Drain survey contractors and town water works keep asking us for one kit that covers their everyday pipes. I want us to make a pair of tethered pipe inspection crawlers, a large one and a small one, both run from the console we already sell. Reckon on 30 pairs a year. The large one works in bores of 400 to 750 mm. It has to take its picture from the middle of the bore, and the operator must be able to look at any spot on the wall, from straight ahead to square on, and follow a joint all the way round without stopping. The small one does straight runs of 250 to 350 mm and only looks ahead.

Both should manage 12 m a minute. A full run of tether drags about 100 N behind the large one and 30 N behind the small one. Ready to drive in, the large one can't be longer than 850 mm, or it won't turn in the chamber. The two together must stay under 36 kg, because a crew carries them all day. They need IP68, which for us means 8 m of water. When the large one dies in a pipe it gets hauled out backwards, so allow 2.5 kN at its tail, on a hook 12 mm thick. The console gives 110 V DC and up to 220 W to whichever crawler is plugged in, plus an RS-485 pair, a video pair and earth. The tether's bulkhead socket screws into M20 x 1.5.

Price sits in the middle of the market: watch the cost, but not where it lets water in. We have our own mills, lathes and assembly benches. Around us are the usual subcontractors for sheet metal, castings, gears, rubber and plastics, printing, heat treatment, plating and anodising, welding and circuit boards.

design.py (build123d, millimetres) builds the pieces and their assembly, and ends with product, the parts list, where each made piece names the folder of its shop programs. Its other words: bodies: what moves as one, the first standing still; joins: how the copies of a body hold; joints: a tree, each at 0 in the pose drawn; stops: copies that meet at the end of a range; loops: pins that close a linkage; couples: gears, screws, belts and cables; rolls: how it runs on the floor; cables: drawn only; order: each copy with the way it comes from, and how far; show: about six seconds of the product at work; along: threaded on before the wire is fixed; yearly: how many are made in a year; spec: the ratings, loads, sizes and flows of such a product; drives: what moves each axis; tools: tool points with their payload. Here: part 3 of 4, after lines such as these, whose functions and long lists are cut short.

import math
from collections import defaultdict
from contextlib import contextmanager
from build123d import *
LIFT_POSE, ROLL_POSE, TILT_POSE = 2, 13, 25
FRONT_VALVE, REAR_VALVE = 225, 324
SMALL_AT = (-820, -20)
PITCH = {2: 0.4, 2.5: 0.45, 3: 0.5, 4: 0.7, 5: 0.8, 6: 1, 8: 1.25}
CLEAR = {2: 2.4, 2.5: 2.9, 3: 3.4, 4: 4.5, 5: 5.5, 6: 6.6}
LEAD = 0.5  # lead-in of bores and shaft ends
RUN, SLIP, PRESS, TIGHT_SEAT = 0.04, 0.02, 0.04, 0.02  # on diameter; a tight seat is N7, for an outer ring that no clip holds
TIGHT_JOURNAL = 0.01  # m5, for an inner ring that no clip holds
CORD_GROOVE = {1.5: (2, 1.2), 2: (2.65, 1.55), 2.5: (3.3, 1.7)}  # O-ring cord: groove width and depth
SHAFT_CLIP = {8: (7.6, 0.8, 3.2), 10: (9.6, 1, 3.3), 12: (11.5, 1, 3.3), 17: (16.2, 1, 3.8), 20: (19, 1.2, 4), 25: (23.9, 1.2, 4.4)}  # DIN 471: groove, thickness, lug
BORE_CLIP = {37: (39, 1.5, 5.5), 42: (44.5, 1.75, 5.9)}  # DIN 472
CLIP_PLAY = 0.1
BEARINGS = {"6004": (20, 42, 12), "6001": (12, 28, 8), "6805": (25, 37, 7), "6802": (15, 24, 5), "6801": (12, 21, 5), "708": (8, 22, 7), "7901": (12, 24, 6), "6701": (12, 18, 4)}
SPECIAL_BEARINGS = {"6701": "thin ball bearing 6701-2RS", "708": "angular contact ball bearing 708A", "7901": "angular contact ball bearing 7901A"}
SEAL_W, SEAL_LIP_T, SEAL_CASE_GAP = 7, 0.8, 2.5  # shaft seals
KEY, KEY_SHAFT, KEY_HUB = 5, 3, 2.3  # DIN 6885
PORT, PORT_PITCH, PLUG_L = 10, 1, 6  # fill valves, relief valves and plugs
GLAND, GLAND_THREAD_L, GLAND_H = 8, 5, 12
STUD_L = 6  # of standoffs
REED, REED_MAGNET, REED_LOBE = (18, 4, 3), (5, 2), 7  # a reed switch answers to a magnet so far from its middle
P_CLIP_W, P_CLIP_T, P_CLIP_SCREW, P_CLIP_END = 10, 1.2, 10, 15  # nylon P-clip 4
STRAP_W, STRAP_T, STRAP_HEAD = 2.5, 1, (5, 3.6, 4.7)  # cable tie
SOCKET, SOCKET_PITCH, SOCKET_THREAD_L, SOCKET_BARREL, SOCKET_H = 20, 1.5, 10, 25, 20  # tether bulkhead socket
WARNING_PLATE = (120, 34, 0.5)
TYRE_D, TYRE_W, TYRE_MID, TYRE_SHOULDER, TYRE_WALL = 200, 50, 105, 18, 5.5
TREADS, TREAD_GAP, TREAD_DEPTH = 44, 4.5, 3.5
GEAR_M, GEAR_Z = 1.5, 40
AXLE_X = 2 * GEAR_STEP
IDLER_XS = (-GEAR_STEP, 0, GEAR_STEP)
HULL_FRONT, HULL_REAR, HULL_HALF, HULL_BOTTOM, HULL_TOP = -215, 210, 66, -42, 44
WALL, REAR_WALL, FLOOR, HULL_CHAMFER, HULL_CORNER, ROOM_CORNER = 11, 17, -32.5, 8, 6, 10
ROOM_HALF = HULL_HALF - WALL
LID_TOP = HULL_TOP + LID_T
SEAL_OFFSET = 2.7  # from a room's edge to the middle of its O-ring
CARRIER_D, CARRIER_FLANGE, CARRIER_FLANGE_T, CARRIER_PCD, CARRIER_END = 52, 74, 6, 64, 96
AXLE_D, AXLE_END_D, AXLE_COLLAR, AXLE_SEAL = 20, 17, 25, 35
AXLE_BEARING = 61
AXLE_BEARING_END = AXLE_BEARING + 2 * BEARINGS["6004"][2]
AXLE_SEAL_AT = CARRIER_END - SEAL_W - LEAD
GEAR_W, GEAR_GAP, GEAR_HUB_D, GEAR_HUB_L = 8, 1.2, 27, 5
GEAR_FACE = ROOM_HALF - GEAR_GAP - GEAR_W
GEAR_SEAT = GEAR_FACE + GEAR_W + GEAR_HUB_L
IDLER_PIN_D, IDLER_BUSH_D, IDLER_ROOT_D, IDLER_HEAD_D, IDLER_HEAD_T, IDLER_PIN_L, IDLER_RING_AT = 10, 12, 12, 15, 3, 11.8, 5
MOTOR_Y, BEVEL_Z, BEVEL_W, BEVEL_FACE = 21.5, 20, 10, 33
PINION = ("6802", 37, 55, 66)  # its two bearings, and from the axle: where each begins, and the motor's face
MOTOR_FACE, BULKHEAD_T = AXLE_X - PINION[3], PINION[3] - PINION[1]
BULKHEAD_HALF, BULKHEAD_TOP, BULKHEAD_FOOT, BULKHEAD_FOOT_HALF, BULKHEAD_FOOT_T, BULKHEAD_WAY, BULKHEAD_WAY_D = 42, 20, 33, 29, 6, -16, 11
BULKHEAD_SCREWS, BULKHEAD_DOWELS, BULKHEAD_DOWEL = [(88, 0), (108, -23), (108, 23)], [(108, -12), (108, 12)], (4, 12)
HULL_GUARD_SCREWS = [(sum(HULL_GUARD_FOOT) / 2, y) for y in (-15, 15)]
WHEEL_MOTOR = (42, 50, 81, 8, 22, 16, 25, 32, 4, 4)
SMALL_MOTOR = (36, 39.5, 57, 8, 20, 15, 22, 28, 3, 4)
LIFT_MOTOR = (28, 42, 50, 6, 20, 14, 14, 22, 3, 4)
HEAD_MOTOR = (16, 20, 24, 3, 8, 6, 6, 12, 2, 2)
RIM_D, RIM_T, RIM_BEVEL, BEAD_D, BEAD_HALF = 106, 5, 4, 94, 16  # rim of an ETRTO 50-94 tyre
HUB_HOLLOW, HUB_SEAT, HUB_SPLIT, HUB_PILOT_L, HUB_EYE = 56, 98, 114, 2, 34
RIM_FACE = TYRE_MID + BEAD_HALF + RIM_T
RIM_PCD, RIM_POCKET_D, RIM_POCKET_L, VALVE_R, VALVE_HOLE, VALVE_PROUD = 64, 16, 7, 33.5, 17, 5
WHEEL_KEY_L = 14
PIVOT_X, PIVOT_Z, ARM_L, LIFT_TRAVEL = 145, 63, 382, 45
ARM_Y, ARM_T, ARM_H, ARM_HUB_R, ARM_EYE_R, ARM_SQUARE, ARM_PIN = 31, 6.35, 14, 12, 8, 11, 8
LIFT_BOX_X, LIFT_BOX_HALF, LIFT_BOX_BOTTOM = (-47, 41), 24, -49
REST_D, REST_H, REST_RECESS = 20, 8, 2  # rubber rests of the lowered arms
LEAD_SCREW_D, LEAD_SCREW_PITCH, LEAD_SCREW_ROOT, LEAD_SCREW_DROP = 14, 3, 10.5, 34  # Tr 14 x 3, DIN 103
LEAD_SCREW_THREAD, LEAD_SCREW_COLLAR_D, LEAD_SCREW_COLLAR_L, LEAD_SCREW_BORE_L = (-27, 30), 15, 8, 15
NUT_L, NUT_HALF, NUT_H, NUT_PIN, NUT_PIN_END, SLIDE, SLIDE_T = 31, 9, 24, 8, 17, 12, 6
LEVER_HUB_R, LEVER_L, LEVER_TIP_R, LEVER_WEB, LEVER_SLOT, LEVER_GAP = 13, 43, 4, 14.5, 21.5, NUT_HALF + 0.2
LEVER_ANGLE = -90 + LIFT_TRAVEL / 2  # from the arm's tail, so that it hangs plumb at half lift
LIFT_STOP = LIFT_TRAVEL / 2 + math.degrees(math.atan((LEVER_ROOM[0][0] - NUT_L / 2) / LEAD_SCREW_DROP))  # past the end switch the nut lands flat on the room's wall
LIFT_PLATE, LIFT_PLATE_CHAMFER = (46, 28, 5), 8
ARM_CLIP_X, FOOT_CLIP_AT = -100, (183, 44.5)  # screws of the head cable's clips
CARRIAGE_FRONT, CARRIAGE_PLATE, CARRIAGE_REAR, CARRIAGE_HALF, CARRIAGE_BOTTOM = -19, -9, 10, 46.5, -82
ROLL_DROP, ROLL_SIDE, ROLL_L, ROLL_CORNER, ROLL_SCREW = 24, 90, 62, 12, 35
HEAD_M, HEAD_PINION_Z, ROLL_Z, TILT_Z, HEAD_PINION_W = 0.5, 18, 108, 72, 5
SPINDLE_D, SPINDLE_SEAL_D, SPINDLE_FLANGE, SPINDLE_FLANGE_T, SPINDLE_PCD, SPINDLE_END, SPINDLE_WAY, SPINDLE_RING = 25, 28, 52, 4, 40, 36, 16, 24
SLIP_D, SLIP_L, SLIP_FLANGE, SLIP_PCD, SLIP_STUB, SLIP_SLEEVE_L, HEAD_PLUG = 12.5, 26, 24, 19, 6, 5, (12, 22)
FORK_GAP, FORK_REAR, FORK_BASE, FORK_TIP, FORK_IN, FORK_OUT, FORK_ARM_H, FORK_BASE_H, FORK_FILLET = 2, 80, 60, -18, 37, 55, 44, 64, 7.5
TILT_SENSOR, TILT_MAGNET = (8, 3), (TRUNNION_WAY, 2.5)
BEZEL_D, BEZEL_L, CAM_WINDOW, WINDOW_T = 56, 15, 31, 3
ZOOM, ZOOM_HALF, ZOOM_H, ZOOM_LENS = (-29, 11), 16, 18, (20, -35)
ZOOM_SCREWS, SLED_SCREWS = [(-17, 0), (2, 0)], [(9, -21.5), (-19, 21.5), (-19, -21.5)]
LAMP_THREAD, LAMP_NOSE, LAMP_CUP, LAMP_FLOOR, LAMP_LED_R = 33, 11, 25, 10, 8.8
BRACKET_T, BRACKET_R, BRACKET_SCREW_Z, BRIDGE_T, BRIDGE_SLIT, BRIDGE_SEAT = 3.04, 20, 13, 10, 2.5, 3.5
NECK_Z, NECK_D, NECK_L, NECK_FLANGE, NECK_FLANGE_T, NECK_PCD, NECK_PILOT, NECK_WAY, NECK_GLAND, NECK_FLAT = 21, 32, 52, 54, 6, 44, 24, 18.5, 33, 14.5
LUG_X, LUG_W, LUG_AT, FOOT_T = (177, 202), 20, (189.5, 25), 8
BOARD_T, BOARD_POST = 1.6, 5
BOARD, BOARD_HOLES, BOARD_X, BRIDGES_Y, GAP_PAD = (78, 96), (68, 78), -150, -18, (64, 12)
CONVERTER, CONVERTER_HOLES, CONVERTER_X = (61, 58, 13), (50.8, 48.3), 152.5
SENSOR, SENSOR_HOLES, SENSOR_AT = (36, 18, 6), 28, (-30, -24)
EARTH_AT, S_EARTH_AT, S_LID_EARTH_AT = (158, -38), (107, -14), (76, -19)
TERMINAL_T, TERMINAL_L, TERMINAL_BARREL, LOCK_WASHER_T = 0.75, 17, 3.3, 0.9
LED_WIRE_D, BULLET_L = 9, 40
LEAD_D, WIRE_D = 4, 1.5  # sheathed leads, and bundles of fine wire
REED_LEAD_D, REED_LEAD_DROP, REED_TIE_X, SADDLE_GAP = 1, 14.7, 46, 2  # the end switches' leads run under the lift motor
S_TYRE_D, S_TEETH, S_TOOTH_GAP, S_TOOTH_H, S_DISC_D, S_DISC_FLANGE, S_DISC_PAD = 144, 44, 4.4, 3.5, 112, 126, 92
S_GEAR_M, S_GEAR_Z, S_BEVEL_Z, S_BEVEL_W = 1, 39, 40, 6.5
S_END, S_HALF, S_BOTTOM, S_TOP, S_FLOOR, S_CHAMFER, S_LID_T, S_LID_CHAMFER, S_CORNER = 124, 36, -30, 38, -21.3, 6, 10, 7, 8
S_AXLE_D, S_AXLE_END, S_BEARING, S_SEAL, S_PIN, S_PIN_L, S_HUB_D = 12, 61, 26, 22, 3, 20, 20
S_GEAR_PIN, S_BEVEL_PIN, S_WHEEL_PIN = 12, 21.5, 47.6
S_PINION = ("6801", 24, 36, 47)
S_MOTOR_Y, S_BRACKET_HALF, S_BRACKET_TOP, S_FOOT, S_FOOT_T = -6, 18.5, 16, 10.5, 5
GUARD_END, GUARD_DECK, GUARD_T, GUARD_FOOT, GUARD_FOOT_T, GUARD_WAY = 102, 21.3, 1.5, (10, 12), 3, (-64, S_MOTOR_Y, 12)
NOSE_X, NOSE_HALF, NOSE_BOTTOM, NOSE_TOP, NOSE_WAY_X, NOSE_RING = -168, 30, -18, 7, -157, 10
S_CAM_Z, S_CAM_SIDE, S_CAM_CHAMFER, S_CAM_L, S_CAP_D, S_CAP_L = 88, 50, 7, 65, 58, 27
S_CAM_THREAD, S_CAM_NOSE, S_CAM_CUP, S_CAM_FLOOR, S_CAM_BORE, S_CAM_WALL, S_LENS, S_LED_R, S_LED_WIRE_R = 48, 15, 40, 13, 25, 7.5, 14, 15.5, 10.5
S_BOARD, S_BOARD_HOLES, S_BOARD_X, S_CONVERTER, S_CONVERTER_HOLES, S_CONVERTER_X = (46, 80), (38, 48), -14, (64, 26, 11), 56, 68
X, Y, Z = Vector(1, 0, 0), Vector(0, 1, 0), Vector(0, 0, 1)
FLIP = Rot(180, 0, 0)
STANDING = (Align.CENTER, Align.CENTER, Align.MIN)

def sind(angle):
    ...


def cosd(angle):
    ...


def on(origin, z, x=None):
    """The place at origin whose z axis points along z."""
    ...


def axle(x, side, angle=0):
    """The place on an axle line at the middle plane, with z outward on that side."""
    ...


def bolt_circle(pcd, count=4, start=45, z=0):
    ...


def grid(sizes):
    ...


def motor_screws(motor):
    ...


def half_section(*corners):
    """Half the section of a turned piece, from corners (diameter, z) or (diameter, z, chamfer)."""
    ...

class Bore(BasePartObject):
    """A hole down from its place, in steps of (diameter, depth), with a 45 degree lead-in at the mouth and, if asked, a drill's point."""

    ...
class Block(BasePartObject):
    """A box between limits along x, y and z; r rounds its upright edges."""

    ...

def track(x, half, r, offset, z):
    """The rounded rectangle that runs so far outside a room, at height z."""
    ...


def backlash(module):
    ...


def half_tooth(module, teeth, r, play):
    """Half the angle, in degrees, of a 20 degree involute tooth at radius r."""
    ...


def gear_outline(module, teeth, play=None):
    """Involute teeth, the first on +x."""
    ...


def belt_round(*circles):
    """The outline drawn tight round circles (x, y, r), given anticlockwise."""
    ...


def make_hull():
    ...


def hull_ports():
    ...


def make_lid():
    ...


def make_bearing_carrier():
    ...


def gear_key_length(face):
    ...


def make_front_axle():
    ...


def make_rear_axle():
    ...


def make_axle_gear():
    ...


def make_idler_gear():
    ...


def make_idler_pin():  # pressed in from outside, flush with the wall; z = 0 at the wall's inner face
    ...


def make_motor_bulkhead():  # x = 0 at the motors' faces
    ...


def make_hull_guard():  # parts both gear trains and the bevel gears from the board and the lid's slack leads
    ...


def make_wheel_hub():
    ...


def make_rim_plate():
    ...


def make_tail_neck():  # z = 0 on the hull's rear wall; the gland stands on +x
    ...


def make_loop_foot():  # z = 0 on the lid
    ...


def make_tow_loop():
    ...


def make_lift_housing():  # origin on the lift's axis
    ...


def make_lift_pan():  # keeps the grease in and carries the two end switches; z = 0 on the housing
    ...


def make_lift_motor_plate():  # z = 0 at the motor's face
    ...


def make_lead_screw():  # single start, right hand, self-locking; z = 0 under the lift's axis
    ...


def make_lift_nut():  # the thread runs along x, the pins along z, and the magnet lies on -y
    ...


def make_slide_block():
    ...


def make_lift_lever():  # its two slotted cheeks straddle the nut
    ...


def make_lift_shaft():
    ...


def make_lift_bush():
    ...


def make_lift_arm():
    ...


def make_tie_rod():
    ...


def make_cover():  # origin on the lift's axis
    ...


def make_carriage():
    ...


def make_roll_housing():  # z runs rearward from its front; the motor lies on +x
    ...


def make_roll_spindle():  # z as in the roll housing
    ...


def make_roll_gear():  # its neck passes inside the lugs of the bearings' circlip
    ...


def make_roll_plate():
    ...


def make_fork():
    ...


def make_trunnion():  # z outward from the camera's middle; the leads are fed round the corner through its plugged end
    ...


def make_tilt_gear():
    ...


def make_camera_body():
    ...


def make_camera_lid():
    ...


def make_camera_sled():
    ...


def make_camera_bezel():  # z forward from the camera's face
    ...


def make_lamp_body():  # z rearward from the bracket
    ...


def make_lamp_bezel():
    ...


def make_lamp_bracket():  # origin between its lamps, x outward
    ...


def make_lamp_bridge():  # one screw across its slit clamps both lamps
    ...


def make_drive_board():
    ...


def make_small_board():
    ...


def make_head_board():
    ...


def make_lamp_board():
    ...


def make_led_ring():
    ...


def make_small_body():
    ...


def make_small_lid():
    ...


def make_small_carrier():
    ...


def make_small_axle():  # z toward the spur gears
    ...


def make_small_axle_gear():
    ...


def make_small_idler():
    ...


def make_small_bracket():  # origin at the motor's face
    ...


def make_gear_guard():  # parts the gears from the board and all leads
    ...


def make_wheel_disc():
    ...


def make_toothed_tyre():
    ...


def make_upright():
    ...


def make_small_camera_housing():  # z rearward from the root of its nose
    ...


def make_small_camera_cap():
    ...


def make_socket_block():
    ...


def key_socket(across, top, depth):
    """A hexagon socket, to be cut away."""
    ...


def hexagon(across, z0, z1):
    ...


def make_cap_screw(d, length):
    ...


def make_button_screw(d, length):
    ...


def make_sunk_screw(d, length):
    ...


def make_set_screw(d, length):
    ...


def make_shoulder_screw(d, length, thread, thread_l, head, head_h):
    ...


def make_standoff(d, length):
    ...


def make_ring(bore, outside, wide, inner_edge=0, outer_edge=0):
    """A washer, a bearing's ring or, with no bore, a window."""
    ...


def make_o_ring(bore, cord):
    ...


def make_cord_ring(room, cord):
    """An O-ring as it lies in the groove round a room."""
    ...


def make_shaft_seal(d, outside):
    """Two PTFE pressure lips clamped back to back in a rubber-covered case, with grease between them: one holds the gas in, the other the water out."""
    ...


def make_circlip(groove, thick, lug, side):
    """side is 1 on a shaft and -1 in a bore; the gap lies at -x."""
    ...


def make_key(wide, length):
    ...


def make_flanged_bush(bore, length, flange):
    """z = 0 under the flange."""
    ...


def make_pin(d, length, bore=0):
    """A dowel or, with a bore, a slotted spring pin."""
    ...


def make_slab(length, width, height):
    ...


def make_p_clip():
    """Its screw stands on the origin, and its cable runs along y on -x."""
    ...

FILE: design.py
def make_cable_tie():
    """Drawn tight round the lift motor's can and the two leads on its +x."""
    can = (LIFT_MOTOR[0] - 1) / 2
    with BuildPart() as tie:
        with BuildSketch():
            add(belt_round((0, 0, can + STRAP_T), (REED_LEAD_DROP, 0, REED_LEAD_D + STRAP_T)))
            add(belt_round((0, 0, can), (REED_LEAD_DROP, 0, REED_LEAD_D)), mode=Mode.SUBTRACT)
        extrude(amount=STRAP_W / 2, both=True)
        with Locations((0, can + STRAP_T / 2)):
            Box(*STRAP_HEAD, align=(Align.CENTER, Align.MIN, Align.CENTER))
    return tie.part


def shaft_flat(motor):
    """How far the flat of a motor's shaft lies from its axis."""
    return motor[3] / 2 - (1 if motor[3] > 6 else 0.5)


def motor_socket(motor):
    """The mouth of the six-way socket in the side of a motor's encoder."""
    return 0.45 * motor[0] + 2, 0, 2 - motor[1] - motor[2]


def make_gear_motor(motor):
    """Gearbox, motor and encoder; z = 0 at its face."""
    d, gearbox, can, shaft, _, _, boss, _, thread, _ = motor
    end, (reach, _, middle) = -gearbox - can, motor_socket(motor)
    with BuildPart() as case:
        revolve(half_section((0, -4), (shaft + 0.2, -4), (shaft + 0.2, 2), (boss, 2), (boss, 0), (d, 0, 0.4), (d, -gearbox, 0.4), (d - 1, -gearbox), (d - 1, end + can / 6, 0.5), (0.9 * d, end + can / 6), (0.9 * d, end, 0.4), (0, end)), Axis.Z)
        Block((0, reach), min(0.25 * d, 7), (middle - 1.4, middle + 1.4))
        with Locations(*motor_screws(motor)):
            Bore((thread, 2 * thread))
    return case.part


def make_motor_shaft(motor):
    d, length, flat = motor[3:6]
    with BuildPart() as shaft:
        revolve(half_section((0, -4), (d, -4), (d, length, 0.3), (0, length)), Axis.Z)
        Block((shaft_flat(motor), d), d, (length - flat, length), mode=Mode.SUBTRACT)
    return shaft.part


def bevel_gear(module, teeth, mate, wide, face, hub, back):
    """Straight bevel teeth, the first on +x; the apex is the origin, and the hub lies toward +z."""
    cone = math.degrees(math.atan2(teeth, mate))
    heel, out = Vector(teeth, 0, mate) * (module / 2), Vector(cosd(cone), 0, -sind(cone))
    toe, as_spur = 1 - wide / heel.length, teeth / cosd(cone)
    pitch_r = module * as_spur / 2
    flank = [(pitch_r + k * module, 180 / as_spur - half_tooth(module, as_spur, pitch_r + k * module, 1.5 * backlash(module))) for k in (-1.25, -0.6, 0, 0.5, 1.1)]
    gap = [heel + out * (r * cosd(a) - pitch_r) + Y * (s * r * sind(a)) for s in (1, -1) for r, a in flank[::s]]
    tip, root = heel + out * module, heel - out * (2.2 * module)
    rim = [(2 * p.X, p.Z) for p in (root * toe, tip * toe, tip, root)]
    near, far = ([p * k for p in gap] for k in (toe - 0.03, 1.01))
    cutter = Solid(Shell([Face(Wire.make_polygon(corners)) for corners in (near, far, *((near[k - 1], near[k], far[k], far[k - 1]) for k in range(len(gap))))])).fix()
    with BuildPart() as gear:
        revolve(half_section((0, face), (rim[0][0] - 1, face), *rim, (hub, root.Z), (hub, back, LEAD), (0, back)), Axis.Z)
        with PolarLocations(0, teeth, 180 / teeth):
            add(cutter, mode=Mode.SUBTRACT)
    return gear.part


def make_bevel_wheel():
    back = GEAR_FACE - MOTOR_Y
    with BuildPart() as gear:
        add(bevel_gear(GEAR_M, GEAR_Z, BEVEL_Z, BEVEL_W, BEVEL_FACE - MOTOR_Y, 36, back))
        Hole(AXLE_END_D / 2)
        Block((0, AXLE_END_D / 2 + KEY_HUB), KEY / 2, (0, back), mode=Mode.SUBTRACT)
    return gear.part


def make_small_bevel_wheel():
    pin = S_BEVEL_PIN + S_MOTOR_Y
    with BuildPart() as gear:
        add(bevel_gear(S_GEAR_M, S_BEVEL_Z, BEVEL_Z, S_BEVEL_W, 8, S_HUB_D, pin + 3))
        Hole(S_AXLE_D / 2)
        with Locations(on((0, S_HUB_D / 2, pin), Y)):
            Bore((S_PIN, S_HUB_D))
    return gear.part


def make_bevel_pinion(module, wide, pinion, motor):
    """Its shank runs in two bearings of its own; the motor's shaft floats in its D bore and only turns it."""
    size, front, rear, _ = pinion
    shank, end = BEARINGS[size][0] + TIGHT_JOURNAL, rear + BEARINGS[size][2] - LEAD
    with BuildPart() as gear:
        add(bevel_gear(module, BEVEL_Z, GEAR_Z, wide, module * GEAR_Z / 2 - 0.8 * wide, BEARINGS[size][0] + 3, front))
        revolve(half_section((0, front), (shank, front), (shank, end, LEAD), (0, end)), Axis.Z)
        with BuildSketch():
            Circle(motor[3] / 2 + RUN)
            with Locations((shaft_flat(motor) + RUN, 0)):
                Rectangle(motor[3], motor[3], align=(Align.MIN, Align.CENTER), mode=Mode.SUBTRACT)
        extrude(amount=end, mode=Mode.SUBTRACT)
    return gear.part


def make_head_pinion():
    """As it sits on its motor's shaft: a sliding fit, driven by the flat and kept on by retaining compound."""
    start = HEAD_MOTOR[4] - HEAD_PINION_W
    with BuildPart() as gear:
        with BuildSketch(Plane.XY.offset(start)):
            add(gear_outline(HEAD_M, HEAD_PINION_Z))
            Circle((HEAD_MOTOR[3] + RUN) / 2, mode=Mode.SUBTRACT)
            with Locations((shaft_flat(HEAD_MOTOR) + RUN / 2, 0)):
                Rectangle(1, HEAD_MOTOR[3], align=(Align.MIN, Align.CENTER))
        extrude(amount=HEAD_PINION_W)
    return gear.part


def tyre_section(inset):
    with BuildSketch() as section:
        with Locations(((TYRE_D + BEAD_D) / 4, 0)):
            RectangleRounded((TYRE_D - BEAD_D) / 2 - 2 * inset, TYRE_W - 2 * inset, TYRE_SHOULDER - inset)
    return section.sketch


def make_air_tyre():
    crown = TYRE_D / 2
    with BuildPart() as tyre:
        with BuildSketch(Plane.XZ):
            add(tyre_section(0))
            with Locations((BEAD_D / 2, 0)):
                Rectangle(12, 2 * BEAD_HALF, align=(Align.MIN, Align.CENTER))
                with Locations((0, -2 * BEAD_HALF), (0, 2 * BEAD_HALF)):
                    Rectangle(RIM_D - BEAD_D + 1, 2 * BEAD_HALF, mode=Mode.SUBTRACT)  # under the rim's flanges
                Rectangle(16, BEAD_HALF, mode=Mode.SUBTRACT)  # open between the beads
            with Locations(*[(r, s * (TYRE_W / 2 - 0.4)) for r in (63, 80) for s in (-1, 1)]):
                Circle(0.9)  # ribs on the walls
            with Locations((crown, -4.5), (crown, 4.5)):
                Rectangle(2 * TREAD_DEPTH, 2.5, mode=Mode.SUBTRACT)
            add(tyre_section(TYRE_WALL), mode=Mode.SUBTRACT)
        revolve(axis=Axis.Z)
        with BuildSketch(Plane.XZ, mode=Mode.PRIVATE) as notch:
            with Locations((crown - 6, -17), (crown - 6, 17)):
                Rectangle(20, 24)
            add(tyre_section(TREAD_DEPTH - 0.5), mode=Mode.SUBTRACT)
        cutter = extrude(notch.sketch, TREAD_GAP / 2, both=True, mode=Mode.PRIVATE)
        with PolarLocations(0, TREADS):
            add(cutter, mode=Mode.SUBTRACT)
    return tyre.part


def make_inner_tube():
    with BuildPart() as tube:
        with BuildSketch(Plane.XZ):
            add(tyre_section(TYRE_WALL))
            add(tyre_section(TYRE_WALL + 1.2), mode=Mode.SUBTRACT)
        revolve(axis=Axis.Z)
        with Locations(on((VALVE_R, 0, 0), X)):
            Cylinder(3.5, BEAD_D / 2 + TYRE_WALL + 1 - VALVE_R, align=STANDING)  # the bent valve and its cap
        with Locations((VALVE_R, 0, -4)):
            Cylinder(4.5, RIM_FACE + VALVE_PROUD - TYRE_MID + 4, align=STANDING)
    return tube.part


def make_slip_ring():
    with BuildPart() as stator:
        revolve(half_section((SLIP_STUB + 0.1, 0), (SLIP_FLANGE, 0), (SLIP_FLANGE, 1.5), (SLIP_D, 1.5), (SLIP_D, SLIP_L, 0.5), (0, SLIP_L), (0, 4), (SLIP_STUB + 0.1, 4)), Axis.Z)
        with Locations(*bolt_circle(SLIP_PCD, 3, 60, 1.5)):
            Bore((CLEAR[2.5], 1.5))
    return stator.part


def make_slip_rotor():
    with BuildPart() as rotor:
        revolve(half_section((0, -10), (SLIP_STUB, -10, 0.3), (SLIP_STUB, 4), (0, 4)), Axis.Z)
    return rotor.part


def make_zoom_camera():
    with BuildPart() as camera:
        Block(ZOOM, ZOOM_HALF, ZOOM_H, 2)
        with Locations(on((ZOOM[0], 0, 0), -X)):
            Cylinder(ZOOM_LENS[0] / 2, ZOOM[0] - ZOOM_LENS[1], align=STANDING)
        with Locations(on((ZOOM_LENS[1], 0, 0), -X)):
            Bore((ZOOM_LENS[0] - 4, 1))
        with Locations(*[on((x, y, -ZOOM_H), -Z) for x, y in ZOOM_SCREWS]):
            Bore((3, 5))
    return camera.part


def make_bullet_camera():
    """z = 0 at its shoulder."""
    with BuildPart() as camera:
        revolve(half_section((0, -11), (S_LENS - 4, -11), (S_LENS - 4, -12), (S_LENS - 0.1, -12, 0.5), (S_LENS - 0.1, 0), (S_LENS + 4, 0), (S_LENS + 4, BULLET_L, 1), (0, BULLET_L)), Axis.Z)
    return camera.part


def make_module(size, holes):
    """A potted module with notched lugs, 3 thick, at its screws."""
    with BuildPart() as module:
        Block(size[0] / 2, size[1] / 2, (0, size[2]), 2)
        with Locations(*[(x, y, size[2]) for x, y in holes]):
            Box(11, 11, 2 * (size[2] - 3), mode=Mode.SUBTRACT)
            Bore((CLEAR[3], size[2]))
    return module.part


def make_tether_socket():
    with BuildPart() as socket:
        revolve(half_section((0, -SOCKET_THREAD_L), (SOCKET, -SOCKET_THREAD_L, 1), (SOCKET, 0), (SOCKET_BARREL, 0), (SOCKET_BARREL, SOCKET_H, 0.7), (17, SOCKET_H), (17, SOCKET_H - 9), (0, SOCKET_H - 9)), Axis.Z)
        add(hexagon(SOCKET_BARREL + 2, 0, SOCKET_H / 2))
        with Locations((0, 0, SOCKET_H - 9), *bolt_circle(9, 6, 0, SOCKET_H - 9)):
            Cylinder(0.8, 7, align=STANDING)
    return socket.part


def make_socket_cap():
    """As it sits on its socket."""
    top, grip = SOCKET_H + 2.5, 0.95 * SOCKET_BARREL
    with BuildPart() as cap:
        revolve(half_section((31.6, 0.5), (35, 0.5, 0.5), (35, top, 2), (0, top), (0, SOCKET_H), (grip, SOCKET_H), (grip, SOCKET_H / 2 + 1), (31.6, SOCKET_H / 2 + 1)), Axis.Z)
        with Locations(*bolt_circle(36.5, 12, 0, 4)):
            Cylinder(1.7, top, align=STANDING, mode=Mode.SUBTRACT)  # finger flutes
    return cap.part


def make_gland():
    with BuildPart() as gland:
        revolve(half_section((0, -GLAND_THREAD_L), (GLAND, -GLAND_THREAD_L, 0.5), (GLAND, 0), (10, 0), (10, GLAND_H, 1.8), (0, GLAND_H)), Axis.Z)
        add([hexagon(11, 0, 3), hexagon(11, 5, 9)])
        Hole(LEAD_D / 2 + 0.2)
    return gland.part


def make_lift_rest():
    with BuildPart() as rest:
        Cone(REST_D / 2, 0.41 * REST_D, REST_H, align=STANDING)
        fillet(rest.edges().sort_by(Axis.Z)[-1], 2.4)
    return rest.part


def make_ring_terminal():
    """For M4; the wire leaves along +x."""
    with BuildPart() as terminal:
        Cylinder(4, TERMINAL_T, align=STANDING)
        Block((0, 6.8), 1.4, (0, TERMINAL_T))
        Hole(4.3 / 2)
        with Locations(on((6.2, 0, TERMINAL_BARREL / 2), X)):
            Cylinder(TERMINAL_BARREL / 2, 4.8, align=STANDING)
        with Locations(on((TERMINAL_L - 10, 0, TERMINAL_BARREL / 2), X)):
            Cylinder(TERMINAL_BARREL / 2 + 0.5, 10, align=STANDING)  # sleeve
        with Locations(on((TERMINAL_L, 0, TERMINAL_BARREL / 2), X)):
            Bore((TERMINAL_BARREL, 6))
    return terminal.part


def make_fill_valve():
    with BuildPart() as valve:
        revolve(half_section((0, -7), (PORT, -7, 0.6), (PORT, 0), (10.5, 0), (10.5, 13, 1.5), (0, 13)), Axis.Z)
        add(hexagon(14, 0, 5))
    return valve.part


def make_relief_valve():
    with BuildPart() as valve:
        revolve(half_section((0, -PLUG_L), (PORT, -PLUG_L, 0.6), (PORT, 0), (14, 0), (14, 2, 0.5), (0, 2)), Axis.Z)
        add(key_socket(5, 2, 3), mode=Mode.SUBTRACT)
    return valve.part


# ================================================================ Parts list

PIECES, MAKERS = {}, {}
ALU, S303, S304, S420, GEAR_STEEL, BRONZE = "aluminium 6061-T6", "stainless steel 303", "stainless steel 304", "stainless steel 420", "case-hardening steel 16MnCr5", "phosphor bronze"
DARK, GREY, OLIVE, CLEAR_ANODISED = "#46474b anodised aluminium", "#8d8985 anodised aluminium", "#6b675c anodised aluminium", "#b4b2b0 anodised aluminium"
BRIGHT, BLACKENED = "stainless steel", "#2a2a2c blackened stainless steel"

for make, material, finish in (
    (make_hull, ALU, DARK), (make_lid, ALU, DARK), (make_bearing_carrier, S303, BRIGHT), (make_front_axle, S420, BRIGHT), (make_rear_axle, S420, BRIGHT),
    (make_axle_gear, GEAR_STEEL, "steel"), (make_idler_gear, GEAR_STEEL, "steel"), (make_idler_pin, S303, BLACKENED), (make_motor_bulkhead, ALU, "aluminium"),
    (make_wheel_hub, ALU, GREY), (make_rim_plate, ALU, CLEAR_ANODISED), (make_tail_neck, S303, BRIGHT), (make_loop_foot, S304, BRIGHT), (make_tow_loop, S304, BRIGHT),
    (make_lift_housing, ALU, DARK), (make_lift_motor_plate, ALU, "aluminium"), (make_lift_pan, ALU, "aluminium"),
    (make_lead_screw, "steel C45", "steel"), (make_lift_nut, BRONZE, "bronze"), (make_slide_block, "cast iron", "cast iron"), (make_lift_lever, "steel C45", "steel"),
    (make_lift_shaft, S303, BRIGHT), (make_lift_bush, BRONZE, "bronze"), (make_lift_arm, S304, BRIGHT), (make_tie_rod, S304, BRIGHT), (make_cover, S304, "polished stainless steel"),
    (make_carriage, ALU, DARK), (make_roll_housing, ALU, OLIVE), (make_roll_spindle, S420, BRIGHT), (make_roll_gear, "brass C360", "brass"), (make_roll_plate, ALU, "aluminium"),
    (make_fork, ALU, GREY), (make_trunnion, S303, BRIGHT), (make_tilt_gear, "brass C360", "brass"), (make_camera_body, ALU, GREY), (make_camera_lid, ALU, GREY),
    (make_camera_sled, ALU, "aluminium"), (make_camera_bezel, ALU, GREY), (make_lamp_body, ALU, GREY), (make_lamp_bezel, ALU, GREY), (make_lamp_bracket, S304, BRIGHT),
    (make_lamp_bridge, ALU, CLEAR_ANODISED), (make_drive_board, "FR4", "green plastic"), (make_head_board, "FR4", "green plastic"), (make_small_board, "FR4", "green plastic"),
    (make_gear_guard, "PA12", "white plastic"), (make_lamp_board, "FR4", "white plastic"), (make_led_ring, "FR4", "white plastic"),
    (make_small_body, ALU, GREY), (make_small_lid, ALU, CLEAR_ANODISED), (make_small_carrier, ALU, GREY), (make_small_axle, S420, BRIGHT), (make_small_axle_gear, GEAR_STEEL, "steel"),
    (make_small_idler, GEAR_STEEL, "steel"), (make_small_bracket, ALU, "aluminium"), (make_wheel_disc, ALU, CLEAR_ANODISED), (make_toothed_tyre, "rubber NBR", "black rubber"),
    (make_upright, ALU, GREY), (make_small_camera_housing, ALU, GREY), (make_small_camera_cap, ALU, CLEAR_ANODISED), (make_socket_block, ALU, GREY), (make_hull_guard, "PA12", "white plastic"),
):
    folder = make.__name__.removeprefix("make_")
    name = folder.replace("_", " ").capitalize().replace("Led", "LED")
    PIECES[name], MAKERS[name] = {"folder": folder, "material": material, "finish": finish}, (make,)
for name, male, d, ends in (("Lamp body", True, LAMP_THREAD, (-BRACKET_T - 1, -LAMP_NOSE)), ("Lamp bezel", False, LAMP_THREAD, (-BRACKET_T, 1.5 - LAMP_NOSE)),
                            ("Small camera housing", True, S_CAM_THREAD, (-2, -S_CAM_NOSE)), ("Small camera cap", False, S_CAM_THREAD, (0, 1.5 - S_CAM_NOSE))):
    PIECES[name]["threads"] = [{"male": male, "d": d, "pitch": 1, "from": [0, 0, ends[0]], "to": [0, 0, ends[1]]}]
for name, male, ends in (("Lead screw", True, [[0, 0, z] for z in LEAD_SCREW_THREAD]), ("Lift nut", False, [[s * NUT_L / 2, 0, 0] for s in (-1, 1)])):
    PIECES[name]["threads"] = [{"male": male, "d": LEAD_SCREW_D, "pitch": LEAD_SCREW_PITCH, "from": ends[0], "to": ends[1]}]


def bought(name, sold_as, maker, material=None, finish=BRIGHT, grams=None, **more):
    """Enters a bought piece in the parts list; maker is its function and that function's sizes."""
    PIECES[name] = {"bought": sold_as, "finish": finish, **({"material": material, "grams": round(grams, 2)} if material else {}), **more}
    MAKERS[name] = maker
    return name


def thread(male, d, start, end, pitch=None):
    start, end = ((0, 0, p) if isinstance(p, (int, float)) else p for p in (start, end))
    return {"male": male, "d": d, "pitch": pitch or PITCH[d], "from": start, "to": end}


def cap_screw(d, length, finish=BRIGHT):
    return bought(f"{'Cap' if finish == BRIGHT else 'Black cap'} screw M{d}x{length}", f"ISO4762 M{d}x{length}", (make_cap_screw, d, length), finish=finish)


def button_screw(d, length, finish=BRIGHT):
    return bought(f"Button screw M{d}x{length}", f"ISO7380 M{d}x{length}", (make_button_screw, d, length), finish=finish)


def sunk_screw(d, length):
    return bought(f"Countersunk screw M{d}x{length}", f"ISO10642 M{d}x{length}", (make_sunk_screw, d, length))


def set_screw(d, length):
    return bought(f"Set screw M{d}x{length}", f"ISO4026 M{d}x{length}", (make_set_screw, d, length))


def plug(d, pitch):
    return bought(f"Plug M{d}", f"hexagon socket screw plug M{d}x{pitch}, A2, with thread sealant", (make_set_screw, d, PLUG_L), S304, BRIGHT, 0.03 * d * d, threads=[thread(True, d, 0, -PLUG_L, pitch)])


def shoulder_screw(*sizes):
    d, length, m, thread_l = sizes[:4]
    return bought(f"Shoulder screw {d}x{length}", f"shoulder screw {d} x {length}, M{m}, A2, head and thread as ISO 7379", (make_shoulder_screw, *sizes), S304, BRIGHT, 0.008 * d * d * (length + 10), threads=[thread(True, m, 0, -thread_l)])


def standoff(d, length):
    threads = [thread(True, d, 0, -STUD_L), thread(False, d, length, max(length - 2 * d, 1))]
    return bought(f"Standoff M{d}x{length}", f"male-female hexagon standoff M{d} x {length} + {STUD_L}, nickel-plated brass", (make_standoff, d, length), "brass", "nickel", 0.024 * d * d * length, threads=threads)


def washer(d, outside, thick, finish=BRIGHT):
    return bought(f"Washer M{d}x{outside}", f"large washer M{d}, {outside} x {thick}, A2", (make_ring, d + 0.4, outside, thick), S304, finish, 0.006 * outside * outside * thick)


def o_ring(bore, cord=1.5):
    return bought(f"O-ring {bore}x{cord}", f"ORING {bore}x{cord}", (make_o_ring, bore, cord), finish="black rubber NBR")


def cord_ring(name, room, cord):
    length = track(*room, SEAL_OFFSET, 0).outer_wire().length
    return bought(name, f"O-ring {round(length / math.pi - cord)} x {cord}, NBR 70", (make_cord_ring, room, cord), "rubber NBR", "black rubber", 0.001 * cord * cord * length)


def shaft_seal(d, outside):
    return bought(f"Shaft seal {d}x{outside}", f"rotary shaft seal {d} x {outside} x {SEAL_W}, two opposed PTFE pressure lips in an NBR-covered case, 1 bar each way", (make_shaft_seal, d, outside), "rubber NBR with PTFE lips", "black rubber", 0.015 * (outside**2 - d * d))


def circlip(d, side=1):
    kind, norm, (groove, thick, lug) = ("Shaft", 471, SHAFT_CLIP[d]) if side > 0 else ("Bore", 472, BORE_CLIP[d])
    return bought(f"{kind} circlip {d}", f"{kind.lower()} circlip DIN {norm} {d} x {thick}", (make_circlip, groove, thick, lug, side), "spring steel", "blackened spring steel", 0.014 * d * lug * thick, flexible=True)


def parallel_key(wide, length):
    return bought(f"Key {wide}x{length}", f"parallel key DIN6885 A {wide} x {wide} x {length}", (make_key, wide, length), "steel C45", "bright steel", 0.007 * wide * wide * length)


def flanged_bush(bore, length, flange):
    return bought(f"Bush {bore}x{length}", f"flanged composite bush {bore} x {bore + 2} x {length}, flange {flange}", (make_flanged_bush, bore, length, flange), "bronze with PTFE lining", "bronze", 0.037 * bore * length)


def dowel(d, length):
    return bought(f"Dowel pin {d}x{length}", f"ISO2338 {d}x{length}", (make_pin, d, length))


def magnet(d, thick):
    return bought(f"Magnet {d}x{thick}", f"MAGNET {d}x{thick}", (make_ring, 0, d, thick), finish="nickel")


def spacer(bore, length):
    return bought(f"Spacer {bore}x{length}", f"spacer sleeve {bore} x {bore + 2.5} x {length}, steel", (make_ring, bore + 0.1, bore + 2.5, length), "steel C45", "steel", 0.032 * bore * length)


def wire_bush(d, length):
    return bought(f"Wire bush {d}", f"nylon tube {d} x {d - 1}, cut to {length}", (make_ring, d - 1, d - 0.05, length), "nylon PA6", "white plastic", 0.0018 * d * length)


def window(d):
    return bought(f"Window {d}", f"toughened glass window {d} x {WINDOW_T}", (make_ring, 0, d, WINDOW_T, 0, 0.2), "glass", "clear", 0.002 * d * d * WINDOW_T)


def gear_motor(name, motor, rating, grams):
    sold_as = f"planetary gear motor {motor[0]} mm, 24 V, {rating}, encoder"
    bought(name, sold_as, (make_gear_motor, motor), "steel and zinc", "grey zinc steel", grams, threads=[thread(False, motor[8], (x, y, 0), (x, y, -2 * motor[8])) for x, y, _ in motor_screws(motor)])
    bought(f"{name} shaft", sold_as, (make_motor_shaft, motor), "steel C45", "steel", 0.006 * motor[3] ** 2 * motor[4])


def bevel_pinion(name, grams, *sizes):
    module, _, pinion, motor = sizes
    bought(name, f"bevel pinion shaft module {module}, {BEVEL_Z} teeth, 1:2, hardened, shank ground to {BEARINGS[pinion[0]][0]} m5, D bore {motor[3]}", (make_bevel_pinion, *sizes), "steel C45", "steel", grams)


def module_holes(spacing):
    return grid(spacing) if isinstance(spacing, tuple) else [(-spacing / 2, 0), (spacing / 2, 0)]


gear_motor("Wheel motor", WHEEL_MOTOR, "60 rpm, 5 N m, 2.8 A", 720)
gear_motor("Lift motor", LIFT_MOTOR, "30 rpm, 2 N m, 0.6 A", 220)
gear_motor("Head motor", HEAD_MOTOR, "30 rpm, 0.18 N m, slipping at 0.28 N m, 0.1 A", 42)
gear_motor("Small motor", SMALL_MOTOR, "60 rpm, 3 N m, 1.5 A", 420)
bevel_pinion("Bevel pinion", 65, GEAR_M, BEVEL_W, PINION, WHEEL_MOTOR)
bevel_pinion("Small bevel pinion", 20, S_GEAR_M, S_BEVEL_W, S_PINION, SMALL_MOTOR)
bought("Bevel wheel", f"bevel gear module {GEAR_M}, {GEAR_Z} teeth, 1:2, bore 17 with keyway, hardened", (make_bevel_wheel,), "steel C45", "steel", 150)
bought("Small bevel wheel", f"bevel gear module {S_GEAR_M}, {S_BEVEL_Z} teeth, 1:2, bore 12, hardened", (make_small_bevel_wheel,), "steel C45", "steel", 42)
bought("Head pinion", f"spur pinion module {HEAD_M}, {HEAD_PINION_Z} teeth, D bore 3 D10", (make_head_pinion,), S303, "steel", 2.2)
bought("Air tyre", "pneumatic tyre 200 x 50 (50-94) with inner tube, 75 kg", (make_air_tyre,), "rubber", "#2b2a29 rubber", 400)
bought("Inner tube", PIECES["Air tyre"]["bought"], (make_inner_tube,), "butyl rubber", "black rubber", 85, flexible=True)
bought("Slip ring", "capsule slip ring 12.5 mm, 18 ways, 2 A", (make_slip_ring,), "ABS", "black plastic", 13)
bought("Slip ring rotor", PIECES["Slip ring"]["bought"], (make_slip_rotor,), "ABS", "black plastic", 2)
bought("Rotor sleeve", f"rubber sleeve {SLIP_STUB} x {SPINDLE_WAY} x {SLIP_SLEEVE_L}, slit", (make_ring, SLIP_STUB - 0.2, SPINDLE_WAY + 0.3, SLIP_SLEEVE_L, 0, 0.8), "rubber NBR", "black rubber", 1)
bought("Head plug", "miniature round plug and socket, 16 ways, 2 A, keyed", (make_ring, 0, *HEAD_PLUG, 0, 1), "PBT", "black plastic", 4)
bought("Reed switch", "moulded reed switch, normally open, 10 W, with leads", (make_slab, *REED), "epoxy", "black plastic", 0.5)
bought("Tilt sensor", "potted magnetic angle sensor, absolute, analogue output, 5 V 0.05 W, with leads", (make_ring, 0, *TILT_SENSOR), "epoxy", "black plastic", 0.4)
bought("Tilt magnet", f"diametric disc magnet {TILT_MAGNET[0]} x {TILT_MAGNET[1]}, N35", (make_ring, 0, *TILT_MAGNET), "neodymium", "nickel", 0.5)
bought("Lens collar", f"black foam rubber ring {S_LENS} x {S_LENS + 3} x 7", (make_ring, S_LENS, S_LENS + 3, 6.3), "foam", "black rubber", 0.1)  # the window squeezes it, so that no light of the LEDs gets to the lens
bought("Gap pad", f"silicone thermal gap pad {GAP_PAD[0]} x {GAP_PAD[1]} x {BOARD_POST + 1}, 5 W/mK", (make_slab, *GAP_PAD, BOARD_POST + 0.3), "silicone", "grey rubber", 13)  # the board squeezes it, and it leads the bridges' heat to the hull
bought("P-clip", f"nylon P-clip {LEAD_D} mm, {P_CLIP_W} wide, M4, black", (make_p_clip,), "nylon PA6", "black plastic", 0.55, flexible=True)
bought("Cable tie", f"cable tie {STRAP_W} x 160, nylon, 80 N", (make_cable_tie,), "nylon PA66", "white plastic", 0.35, flexible=True)
bought("Zoom camera", "block camera, 10x zoom, RS-485, balanced video out, 9 to 28 V 3 W", (make_zoom_camera,), "aluminium", "black paint", 75, threads=[thread(False, 3, (x, y, -ZOOM_H), (x, y, 5 - ZOOM_H)) for x, y in ZOOM_SCREWS])
bought("Bullet camera", "bullet camera 18 mm, wide angle, balanced video out, 9 to 28 V 1 W", (make_bullet_camera,), "aluminium", "black paint", 28)
bought("Converter", "isolated half-brick DC-DC converter 110 V to 24 V, 250 W, fused", (make_module, CONVERTER, module_holes(CONVERTER_HOLES)), "aluminium", "black plastic", 115)
bought("Small converter", "isolated DC-DC converter 110 V to 24 V, 100 W, fused", (make_module, S_CONVERTER, module_holes(S_CONVERTER_HOLES)), "aluminium", "black plastic", 42)
bought("Sensor module", "inclinometer and pressure sensor module, RS-485, 5 V 0.1 W", (make_module, SENSOR, module_holes(SENSOR_HOLES)), "ABS", "blue plastic", 8)
bought("Tether socket", "bulkhead socket, 6 pins and earth, earthed shell, 250 V 5 A, IP68, M20x1.5, with its O-ring", (make_tether_socket,), "stainless steel 316", BRIGHT, 70, threads=[thread(True, SOCKET, 0, -SOCKET_THREAD_L, SOCKET_PITCH)])
bought("Socket cap", "push-on sealing cap for bulkhead socket", (make_socket_cap,), "rubber NBR", "#37383b rubber", 12)
bought("Gland", "cable gland M8, cable 3 to 5 mm, IP68", (make_gland,), "brass", "nickel", 6, threads=[thread(True, GLAND, 0, -GLAND_THREAD_L)])
bought("Lift rest", f"stick-on polyurethane bumper {REST_D} x {REST_H}, 70 Shore A, 6 kg", (make_lift_rest,), "polyurethane", "black rubber", 2.4)
bought("Ring terminal", "crimp ring terminal M4, red, 0.5-1.5 mm2", (make_ring_terminal,), "copper, tinned", "tin", 0.64)
bought("Warning plate", f"plate {WARNING_PLATE[0]} x {WARNING_PLATE[1]} x {WARNING_PLATE[2]}, yellow anodised aluminium, printed: NOT FOR EXPLOSIVE GAS. VENTILATE AND USE A GAS METER ALL THROUGH THE RUN. AT ITS ALARM SWITCH OFF THE 110 V", (make_slab, *WARNING_PLATE), "aluminium", "#e0b020 anodised aluminium", 5.5)
bought("Lock washer", "serrated lock washer DIN 6798 A 4.3, A2", (make_ring, 4.3, 8, LOCK_WASHER_T), S304, BRIGHT, 0.14)  # drawn flat, without its teeth
bought("Fill valve", "tank valve M10x1 with cap and O-ring", (make_fill_valve,), "brass", "nickel", 13, threads=[thread(True, PORT, 0, -7, PORT_PITCH)])
bought("Relief valve", "flush pressure relief valve M10x1 with O-ring, opens at 0.5 bar", (make_relief_valve,), "stainless steel 316", BRIGHT, 5, threads=[thread(True, PORT, 0, -PLUG_L, PORT_PITCH)])
bought("Spring pin", f"slotted spring pin ISO 8752 {S_PIN} x {S_PIN_L}, heavy duty, 6.32 kN", (make_pin, S_PIN, S_PIN_L, S_PIN - 1.2), "spring steel", "oiled spring steel", 0.66, flexible=True)


# ================================================================ Assembly: where each copy lies, what it moves with, and how it gets there

PLACES, BODIES, JOINS, JOINTS, COUPLES, LOOPS, DRIVES, WHEELS = defaultdict(list), defaultdict(list), [], [], [], [], [], []
BENCHES = [[]]  # the order of assembly, and of each group that is being built aside
CHASSIS = "chassis"
SIDES = {-1: "left", 1: "right"}
UP = Z * 150

BIG, SMALL = Pos(0, 0, TYRE_D / 2), Pos(*SMALL_AT, S_TYRE_D / 2)
PIVOT = BIG * Pos(PIVOT_X, 0, PIVOT_Z)
ARM = PIVOT * Rot(0, LIFT_POSE, 0)
CARRIAGE = Pos((ARM * Pos(-ARM_L, 0, 0)).position)
ROLL = CARRIAGE * on((CARRIAGE_FRONT - ROLL_L, 0, -ROLL_DROP), X, -Z)
FORK = Pos(ROLL.position - X * (FORK_GAP + FORK_REAR)) * Rot(ROLL_POSE, 0, 0)
CAMERA = FORK * Rot(0, TILT_POSE, 0)
S_CAMERA = SMALL * on((NOSE_X - S_CAM_L, 0, S_CAM_Z), X)


def way(place, x=0, y=0, z=0):
    """A move along the axes of a place."""
    return (place * Pos(x, y, z)).position - place.position


def at(place, z):
    return place * Pos(0, 0, z)


def each(place, spots):
    return [place * Pos(*spot) for spot in spots]


def lay(name, place, body=CHASSIS):
    PLACES[name].append(place)
    BODIES[body].append(copy := f"{name}-{len(PLACES[name])}")
    return copy


def step(copies, *path, **more):
    """One step of the order; path leads from the copies' place outward."""
    moves = {"path": list(path)} if len(path) > 1 else {"from": path[0].normalized(), "travel": path[0].length} if path else {}
    BENCHES[-1].append({"put": copies, **moves, **more})


def first(name, place, body=CHASSIS):
    step([copy := lay(name, place, body)])
    return copy


def fit(name, place, body=CHASSIS, *path, **joins):
    """Puts a copy in, down its own z axis unless a path is given, and joins it: press=, glue= or weld= another copy."""
    step([copy := lay(name, place, body)], *path or [way(place, z=80)])
    JOINS.extend([copy, other, kind] for kind, other in joins.items())
    return copy


def screws(name, places, body=CHASSIS):
    step([lay(name, place, body) for place in places], way(places[0], z=80))


@contextmanager
def group(name, *path, **more):
    """What is put in within it is built aside, and goes in along the path."""
    BENCHES.append([])
    yield
    steps = BENCHES.pop()
    BENCHES[-1].append({"group": name, "steps": steps})
    step([f"@{name}"], *path, **more)


def hinge(name, on_body, place, axis, **more):
    JOINTS.append({"name": name, "type": "hinge", "on": on_body, "moves": name, "at": place.position, "axis": axis, **more})


def slide(name, on_body, place, axis, ends):
    JOINTS.append({"name": name, "type": "slide", "on": on_body, "moves": name, "at": place.position, "axis": axis, "range": ends})


def mesh(follows, drive, ratio, *between):
    COUPLES.append({"follows": follows, "drive": drive, "ratio": ratio, "between": between})


def drive(joint, motor, rated, peak, speed):
    DRIVES.append({"joint": joint, "by": motor, "rated": rated, "peak": peak, "speed": speed, "brake": False})


def bearing(size, place, inner_body, outer_body, side, seat=None, join="press"):
    """A ball bearing that comes from that side of its place, pressed or bonded into its seat."""
    bore, outside, wide = BEARINGS[size]
    race = round(bore + 0.32 * (outside - bore), 1)
    sold_as, steel = (f"{SPECIAL_BEARINGS[size]}, {bore} x {outside} x {wide}", "bearing steel 100Cr6") if size in SPECIAL_BEARINGS else (f"BEARING {size}", None)
    rings = [lay(bought(f"Bearing {size} {ring} ring", sold_as, (make_ring, *sizes), steel, "steel", 0.0042 * (sizes[1] ** 2 - sizes[0] ** 2) * wide), place, body)
             for ring, sizes, body in (("inner", (bore, race, wide, 0.3, 0), inner_body), ("outer", (race + 0.1, outside, wide, 0, 0.3), outer_body))]
    step(rings, way(place, z=side * 90))
    if seat:
        JOINS.append([rings[1], seat, join])
    return rings


def motor(name, face, turn, body, rotor, *path):
    """A gear motor with its face at that place and its shaft turned so far; it comes from behind."""
    unit = [lay(name, face, body), lay(f"{name} shaft", face * Rot(0, 0, turn), rotor)]
    step(unit, *path or [way(face, z=-60)])
    hinge(rotor, body, face, way(face, z=1))
    return unit


def key_in(shaft, place, d, z, length, body, wide=KEY, depth=KEY_SHAFT, *path):
    fit(parallel_key(wide, length), place * on((d / 2 - depth, 0, z), X, Z), body, *path, press=shaft)


def face_ring(bore, face, body=CHASSIS, cord=1.5, gap=0):
    """An O-ring in the groove of a flat face."""
    fit(o_ring(bore, cord), at(face, (gap - CORD_GROOVE[cord][1]) / 2), body)


def plug_ring(bore, place, groove_z, body=CHASSIS, cord=1.5, side=1):
    """An O-ring rolled from that side into the groove of a round piece."""
    fit(o_ring(bore, cord), at(place, groove_z + CORD_GROOVE[cord][0] / 2), body, way(place, z=side * 70))


def fit_idlers(name, frame, wall, xs, side, half_tooth_turn, housing, prefix):
    """The three idlers of one side on their pins, from the front to the rear."""
    gears = []
    for k, x in enumerate(xs):
        body, place = f"{prefix} idler {k + 1}", frame * axle(x, side, half_tooth_turn * (k % 2 == 0))
        face = wall - GEAR_GAP - GEAR_W
        with group(f"{body} pin", way(place, z=80)):
            JOINS.append([first("Idler pin", at(place, wall)), housing, "press"])
            plug_ring(IDLER_ROOT_D - 2.5, place, wall + IDLER_RING_AT, side=-1)
        with group(body, way(place, z=-12.5), UP):
            gears.append(first(name, at(place, face), body))
            fit(flanged_bush(IDLER_PIN_D, 9, 18), at(place, face + GEAR_W), body, press=gears[-1])
        fit(circlip(IDLER_PIN_D), at(place, face - CLIP_PLAY - 1), CHASSIS, way(place, z=-5), UP)
        hinge(body, CHASSIS, place, Y)
    return gears


def gear_train(prefix, front_gear, idlers, rear_gear):
    bodies = [f"{prefix} {part}" for part in ("front axle", "idler 1", "idler 2", "idler 3", "rear axle")]
    gears = [front_gear, *idlers, rear_gear]
    for k in reversed(range(4)):
        mesh(bodies[k], bodies[k + 1], -1, gears[k], gears[k + 1])


def fit_bevel_drive(block, name, sizes, face, rotor, pinion_name, pinion, screw):
    """A gear motor on the back of its block, and the pinion with its two bearings, pressed in from the front."""
    size, front, rear, back = pinion
    bore, _, wide = BEARINGS[size]
    unit = motor(name, face, 180 / BEVEL_Z, CHASSIS, rotor)
    screws(screw, each(at(face, back - front), motor_screws(sizes)))
    apex = at(face, back) * Rot(0, 0, 180 / BEVEL_Z) * FLIP
    with group(f"{rotor} pinion", X * 70):
        gear = first(pinion_name, apex, rotor)
        rings = [bearing(size, at(apex, front), rotor, CHASSIS, 1)]
        fit(spacer(bore, rear - front - wide), at(apex, front + wide), rotor)
        rings.append(bearing(size, at(apex, rear), rotor, CHASSIS, 1))
        JOINS.extend([inner, gear, "press"] for inner, _ in rings)
    JOINS.extend([outer, block, "press"] for _, outer in rings)
    return unit, gear


def fit_stub_axle(side, x, valve, name, face, body):
    """A stub axle in its carrier, bolted into the hull, and its spur gear."""
    fixed, turning = BIG * axle(x, side), BIG * axle(x, side, valve)
    with group(f"{body} carrier", way(fixed, z=90)):
        carrier = first("Bearing carrier", fixed)
        rings = [bearing("6004", at(fixed, z), body, CHASSIS, -1, carrier) for z in (AXLE_BEARING + BEARINGS["6004"][2], AXLE_BEARING)]
        fit(circlip(BEARINGS["6004"][1], -1), at(fixed, AXLE_BEARING) * FLIP)
        shaft = fit(name, turning, body, way(fixed, z=-90))
        JOINS.extend([inner, shaft, "press"] for inner, _ in rings)
        fit(circlip(AXLE_D), at(turning, AXLE_BEARING_END), body)
        fit(shaft_seal(AXLE_D, AXLE_SEAL), at(fixed, AXLE_SEAL_AT + SEAL_W) * FLIP, CHASSIS, way(fixed, z=60), press=carrier)
        plug_ring(CARRIER_D - 3, fixed, AXLE_BEARING + 1, cord=2, side=-1)
        key_in(shaft, turning, AXLE_END_D, (face + GEAR_SEAT) / 2, gear_key_length(face), body, KEY, KEY_SHAFT, way(turning, x=3.2), way(turning, z=-60))
        key_in(shaft, turning, AXLE_END_D, (HUB_SEAT + HUB_SPLIT + HUB_PILOT_L - 0.5) / 2, WHEEL_KEY_L, body)
    screws(cap_screw(5, 12), each(fixed, bolt_circle(CARRIER_PCD, z=HULL_HALF + CARRIER_FLANGE_T)))
    hinge(body, CHASSIS, fixed, Y)
    return fit("Axle gear", at(turning, GEAR_FACE), body, way(fixed, z=face - GEAR_SEAT - 4), UP)


def wheel_motor_face(side):
    return BIG * on((MOTOR_FACE, side * MOTOR_Y, 0), X, Z)


def fit_wheel_drives(hull):
    bevels = {}
    for side, hand in SIDES.items():
        idlers = fit_idlers("Idler gear", BIG, ROOM_HALF, IDLER_XS, side, 180 / GEAR_Z, hull, hand)
        front, rear = f"{hand} front axle", f"{hand} rear axle"
        gears = fit_stub_axle(side, -AXLE_X, FRONT_VALVE, "Front axle", GEAR_FACE, front), fit_stub_axle(side, AXLE_X, REAR_VALVE, "Rear axle", BEVEL_FACE, rear)
        bevels[side] = fit("Bevel wheel", at(BIG * axle(AXLE_X, side, REAR_VALVE), MOTOR_Y), rear, Y * (-18 * side), UP)
        for x, face, body in ((-AXLE_X, GEAR_FACE, front), (AXLE_X, BEVEL_FACE, rear)):
            fit(circlip(AXLE_END_D), at(BIG * axle(x, side), face) * FLIP, body, Y * (-6 * side), UP)
        gear_train(hand, gears[0], idlers, gears[1])
    for name, x, y, holes in (("Sensor module", *SENSOR_AT, SENSOR_HOLES), ("Converter", CONVERTER_X, 0, CONVERTER_HOLES)):
        fit(name, BIG * Pos(x, y, FLOOR), CHASSIS, UP)
        screws(cap_screw(3, 8), each(BIG * Pos(x, y, FLOOR + 3), module_holes(holes)))
    with group("motor bulkhead", X * -12, UP):
        bulkhead = first("Motor bulkhead", BIG * Pos(MOTOR_FACE, 0, 0))
        for side, hand in SIDES.items():
            unit, pinion = fit_bevel_drive(bulkhead, "Wheel motor", WHEEL_MOTOR, wheel_motor_face(side), f"{hand} motor", "Bevel pinion", PINION, cap_screw(4, 35))
            mesh(f"{hand} motor", f"{hand} rear axle", side * GEAR_Z / BEVEL_Z, pinion, bevels[side])
            drive(f"{hand} rear axle", unit, 9.5, 12, 180)
    for place in each(at(BIG, FLOOR + BULKHEAD_FOOT_T - BULKHEAD_DOWEL[1]), BULKHEAD_DOWELS):
        fit(dowel(*BULKHEAD_DOWEL), place, press=bulkhead)
    screws(cap_screw(4, 12), each(at(BIG, FLOOR + BULKHEAD_FOOT_T), BULKHEAD_SCREWS))


DRIVE_BOARD = BIG * Pos(BOARD_X, 0, FLOOR + BOARD_POST) * Rot(0, 0, 90)
NECK = BIG * on((HULL_REAR, 0, NECK_Z), X, Z)
NECK_GLAND_SEAT = NECK * on((NECK_FLAT, 0, NECK_GLAND), X)
EARTH = BIG * Pos(*EARTH_AT, FLOOR + LOCK_WASHER_T)
S_EARTH = SMALL * Pos(*S_EARTH_AT, S_FLOOR + LOCK_WASHER_T) * Rot(0, 0, 90)
S_LID_EARTH = SMALL * Pos(*S_LID_EARTH_AT, S_TOP - LOCK_WASHER_T) * FLIP


def fit_earth(place):
    """The earth wire's own screw; the washer's teeth bite through the anodising."""
    fit("Lock washer", at(place, -LOCK_WASHER_T))
    fit("Ring terminal", place)
    fit(cap_screw(4, 6), at(place, TERMINAL_T))


def fit_board(name, place, holes, body=CHASSIS):
    screws(standoff(3, BOARD_POST), each(at(place, -BOARD_POST), holes), body)
    fit(name, place, body)
    screws(cap_screw(3, 5), each(at(place, BOARD_T), holes), body)


def fit_electrics(hull):
    fit("Hull guard", BIG, CHASSIS, UP)
    screws(cap_screw(3, 8), each(at(BIG, FLOOR + GUARD_FOOT_T), HULL_GUARD_SCREWS))
    fit_earth(EARTH)
    fit("Gap pad", DRIVE_BOARD * Pos(0, BRIDGES_Y, -BOARD_POST), glue=hull)
    fit_board("Drive board", DRIVE_BOARD, grid(BOARD_HOLES))
    with group("tail neck", X * 60):
        first("Tail neck", NECK)
        plug_ring(NECK_PILOT - 2.5, NECK, -4.5, side=-1)
    screws(cap_screw(4, 14), each(at(NECK, NECK_FLANGE_T), bolt_circle(NECK_PCD)))
    fit("Gland", NECK_GLAND_SEAT)
    socket = fit("Tether socket", at(NECK, NECK_L))
    fit("Socket cap", at(NECK, NECK_L), press=socket)
    for name, port in zip(("Fill valve", "Relief valve"), hull_ports()):
        fit(name, BIG * port)


LIFT_MOTOR_FACE = PIVOT * on((LIFT_BOX_X[0] - LIFT_PLATE[2], 0, -LEAD_SCREW_DROP), X)
LIFT_PAN = at(PIVOT, LIFT_BOX_BOTTOM) * FLIP
LEVER = ARM * on((0, 0, 0), -Y, (cosd(LEVER_ANGLE), 0, sind(LEVER_ANGLE)))
FOOT_CLIP = at(BIG, LID_TOP + FOOT_T) * Pos(*FOOT_CLIP_AT) * Rot(0, 0, -90)
ARM_CLIP = ARM * on((ARM_CLIP_X, ARM_Y + ARM_T, 0), Y, -Z)


def nut_x(lift):
    """Where the nut stands behind the lift's axis."""
    return LEAD_SCREW_DROP * math.tan(math.radians(LIFT_TRAVEL / 2 - lift))


def fit_lift_lever():
    """The lever, and between its cheeks the nut with a slide block on each pin."""
    place, along = PIVOT * on((nut_x(LIFT_POSE), 0, -LEAD_SCREW_DROP), -Y), way(LEVER, x=1)
    reach = lambda lift: math.hypot(nut_x(lift), LEAD_SCREW_DROP)
    first("Lift lever", LEVER, "lift")
    with group("lift nut", along * 30):
        nut = first("Lift nut", place, "lift nut")
        fit(magnet(*REED_MAGNET), place * on((0, REED_MAGNET[1] - NUT_H / 2, 0), -Y), "lift nut", glue=nut)
        for side, hand in SIDES.items():
            block, body = LEVER * on((reach(LIFT_POSE), 0, -side * LEVER_GAP), Z * -side), f"{hand} slide block"
            fit("Slide block", block, body)
            fit(circlip(NUT_PIN), at(block, SLIDE_T + CLIP_PLAY) * Rot(0, 0, 180), "lift nut")
            slide(body, "lift", block, along, [reach(lift) - reach(LIFT_POSE) for lift in (LIFT_TRAVEL / 2, LIFT_STOP)])
            LOOPS.append({"between": [body, "lift nut"], "at": block.position, "axis": Y})
    slide("lift nut", CHASSIS, place, X, [nut_x(lift) - nut_x(LIFT_POSE) for lift in (LIFT_STOP, 0)])
    return nut
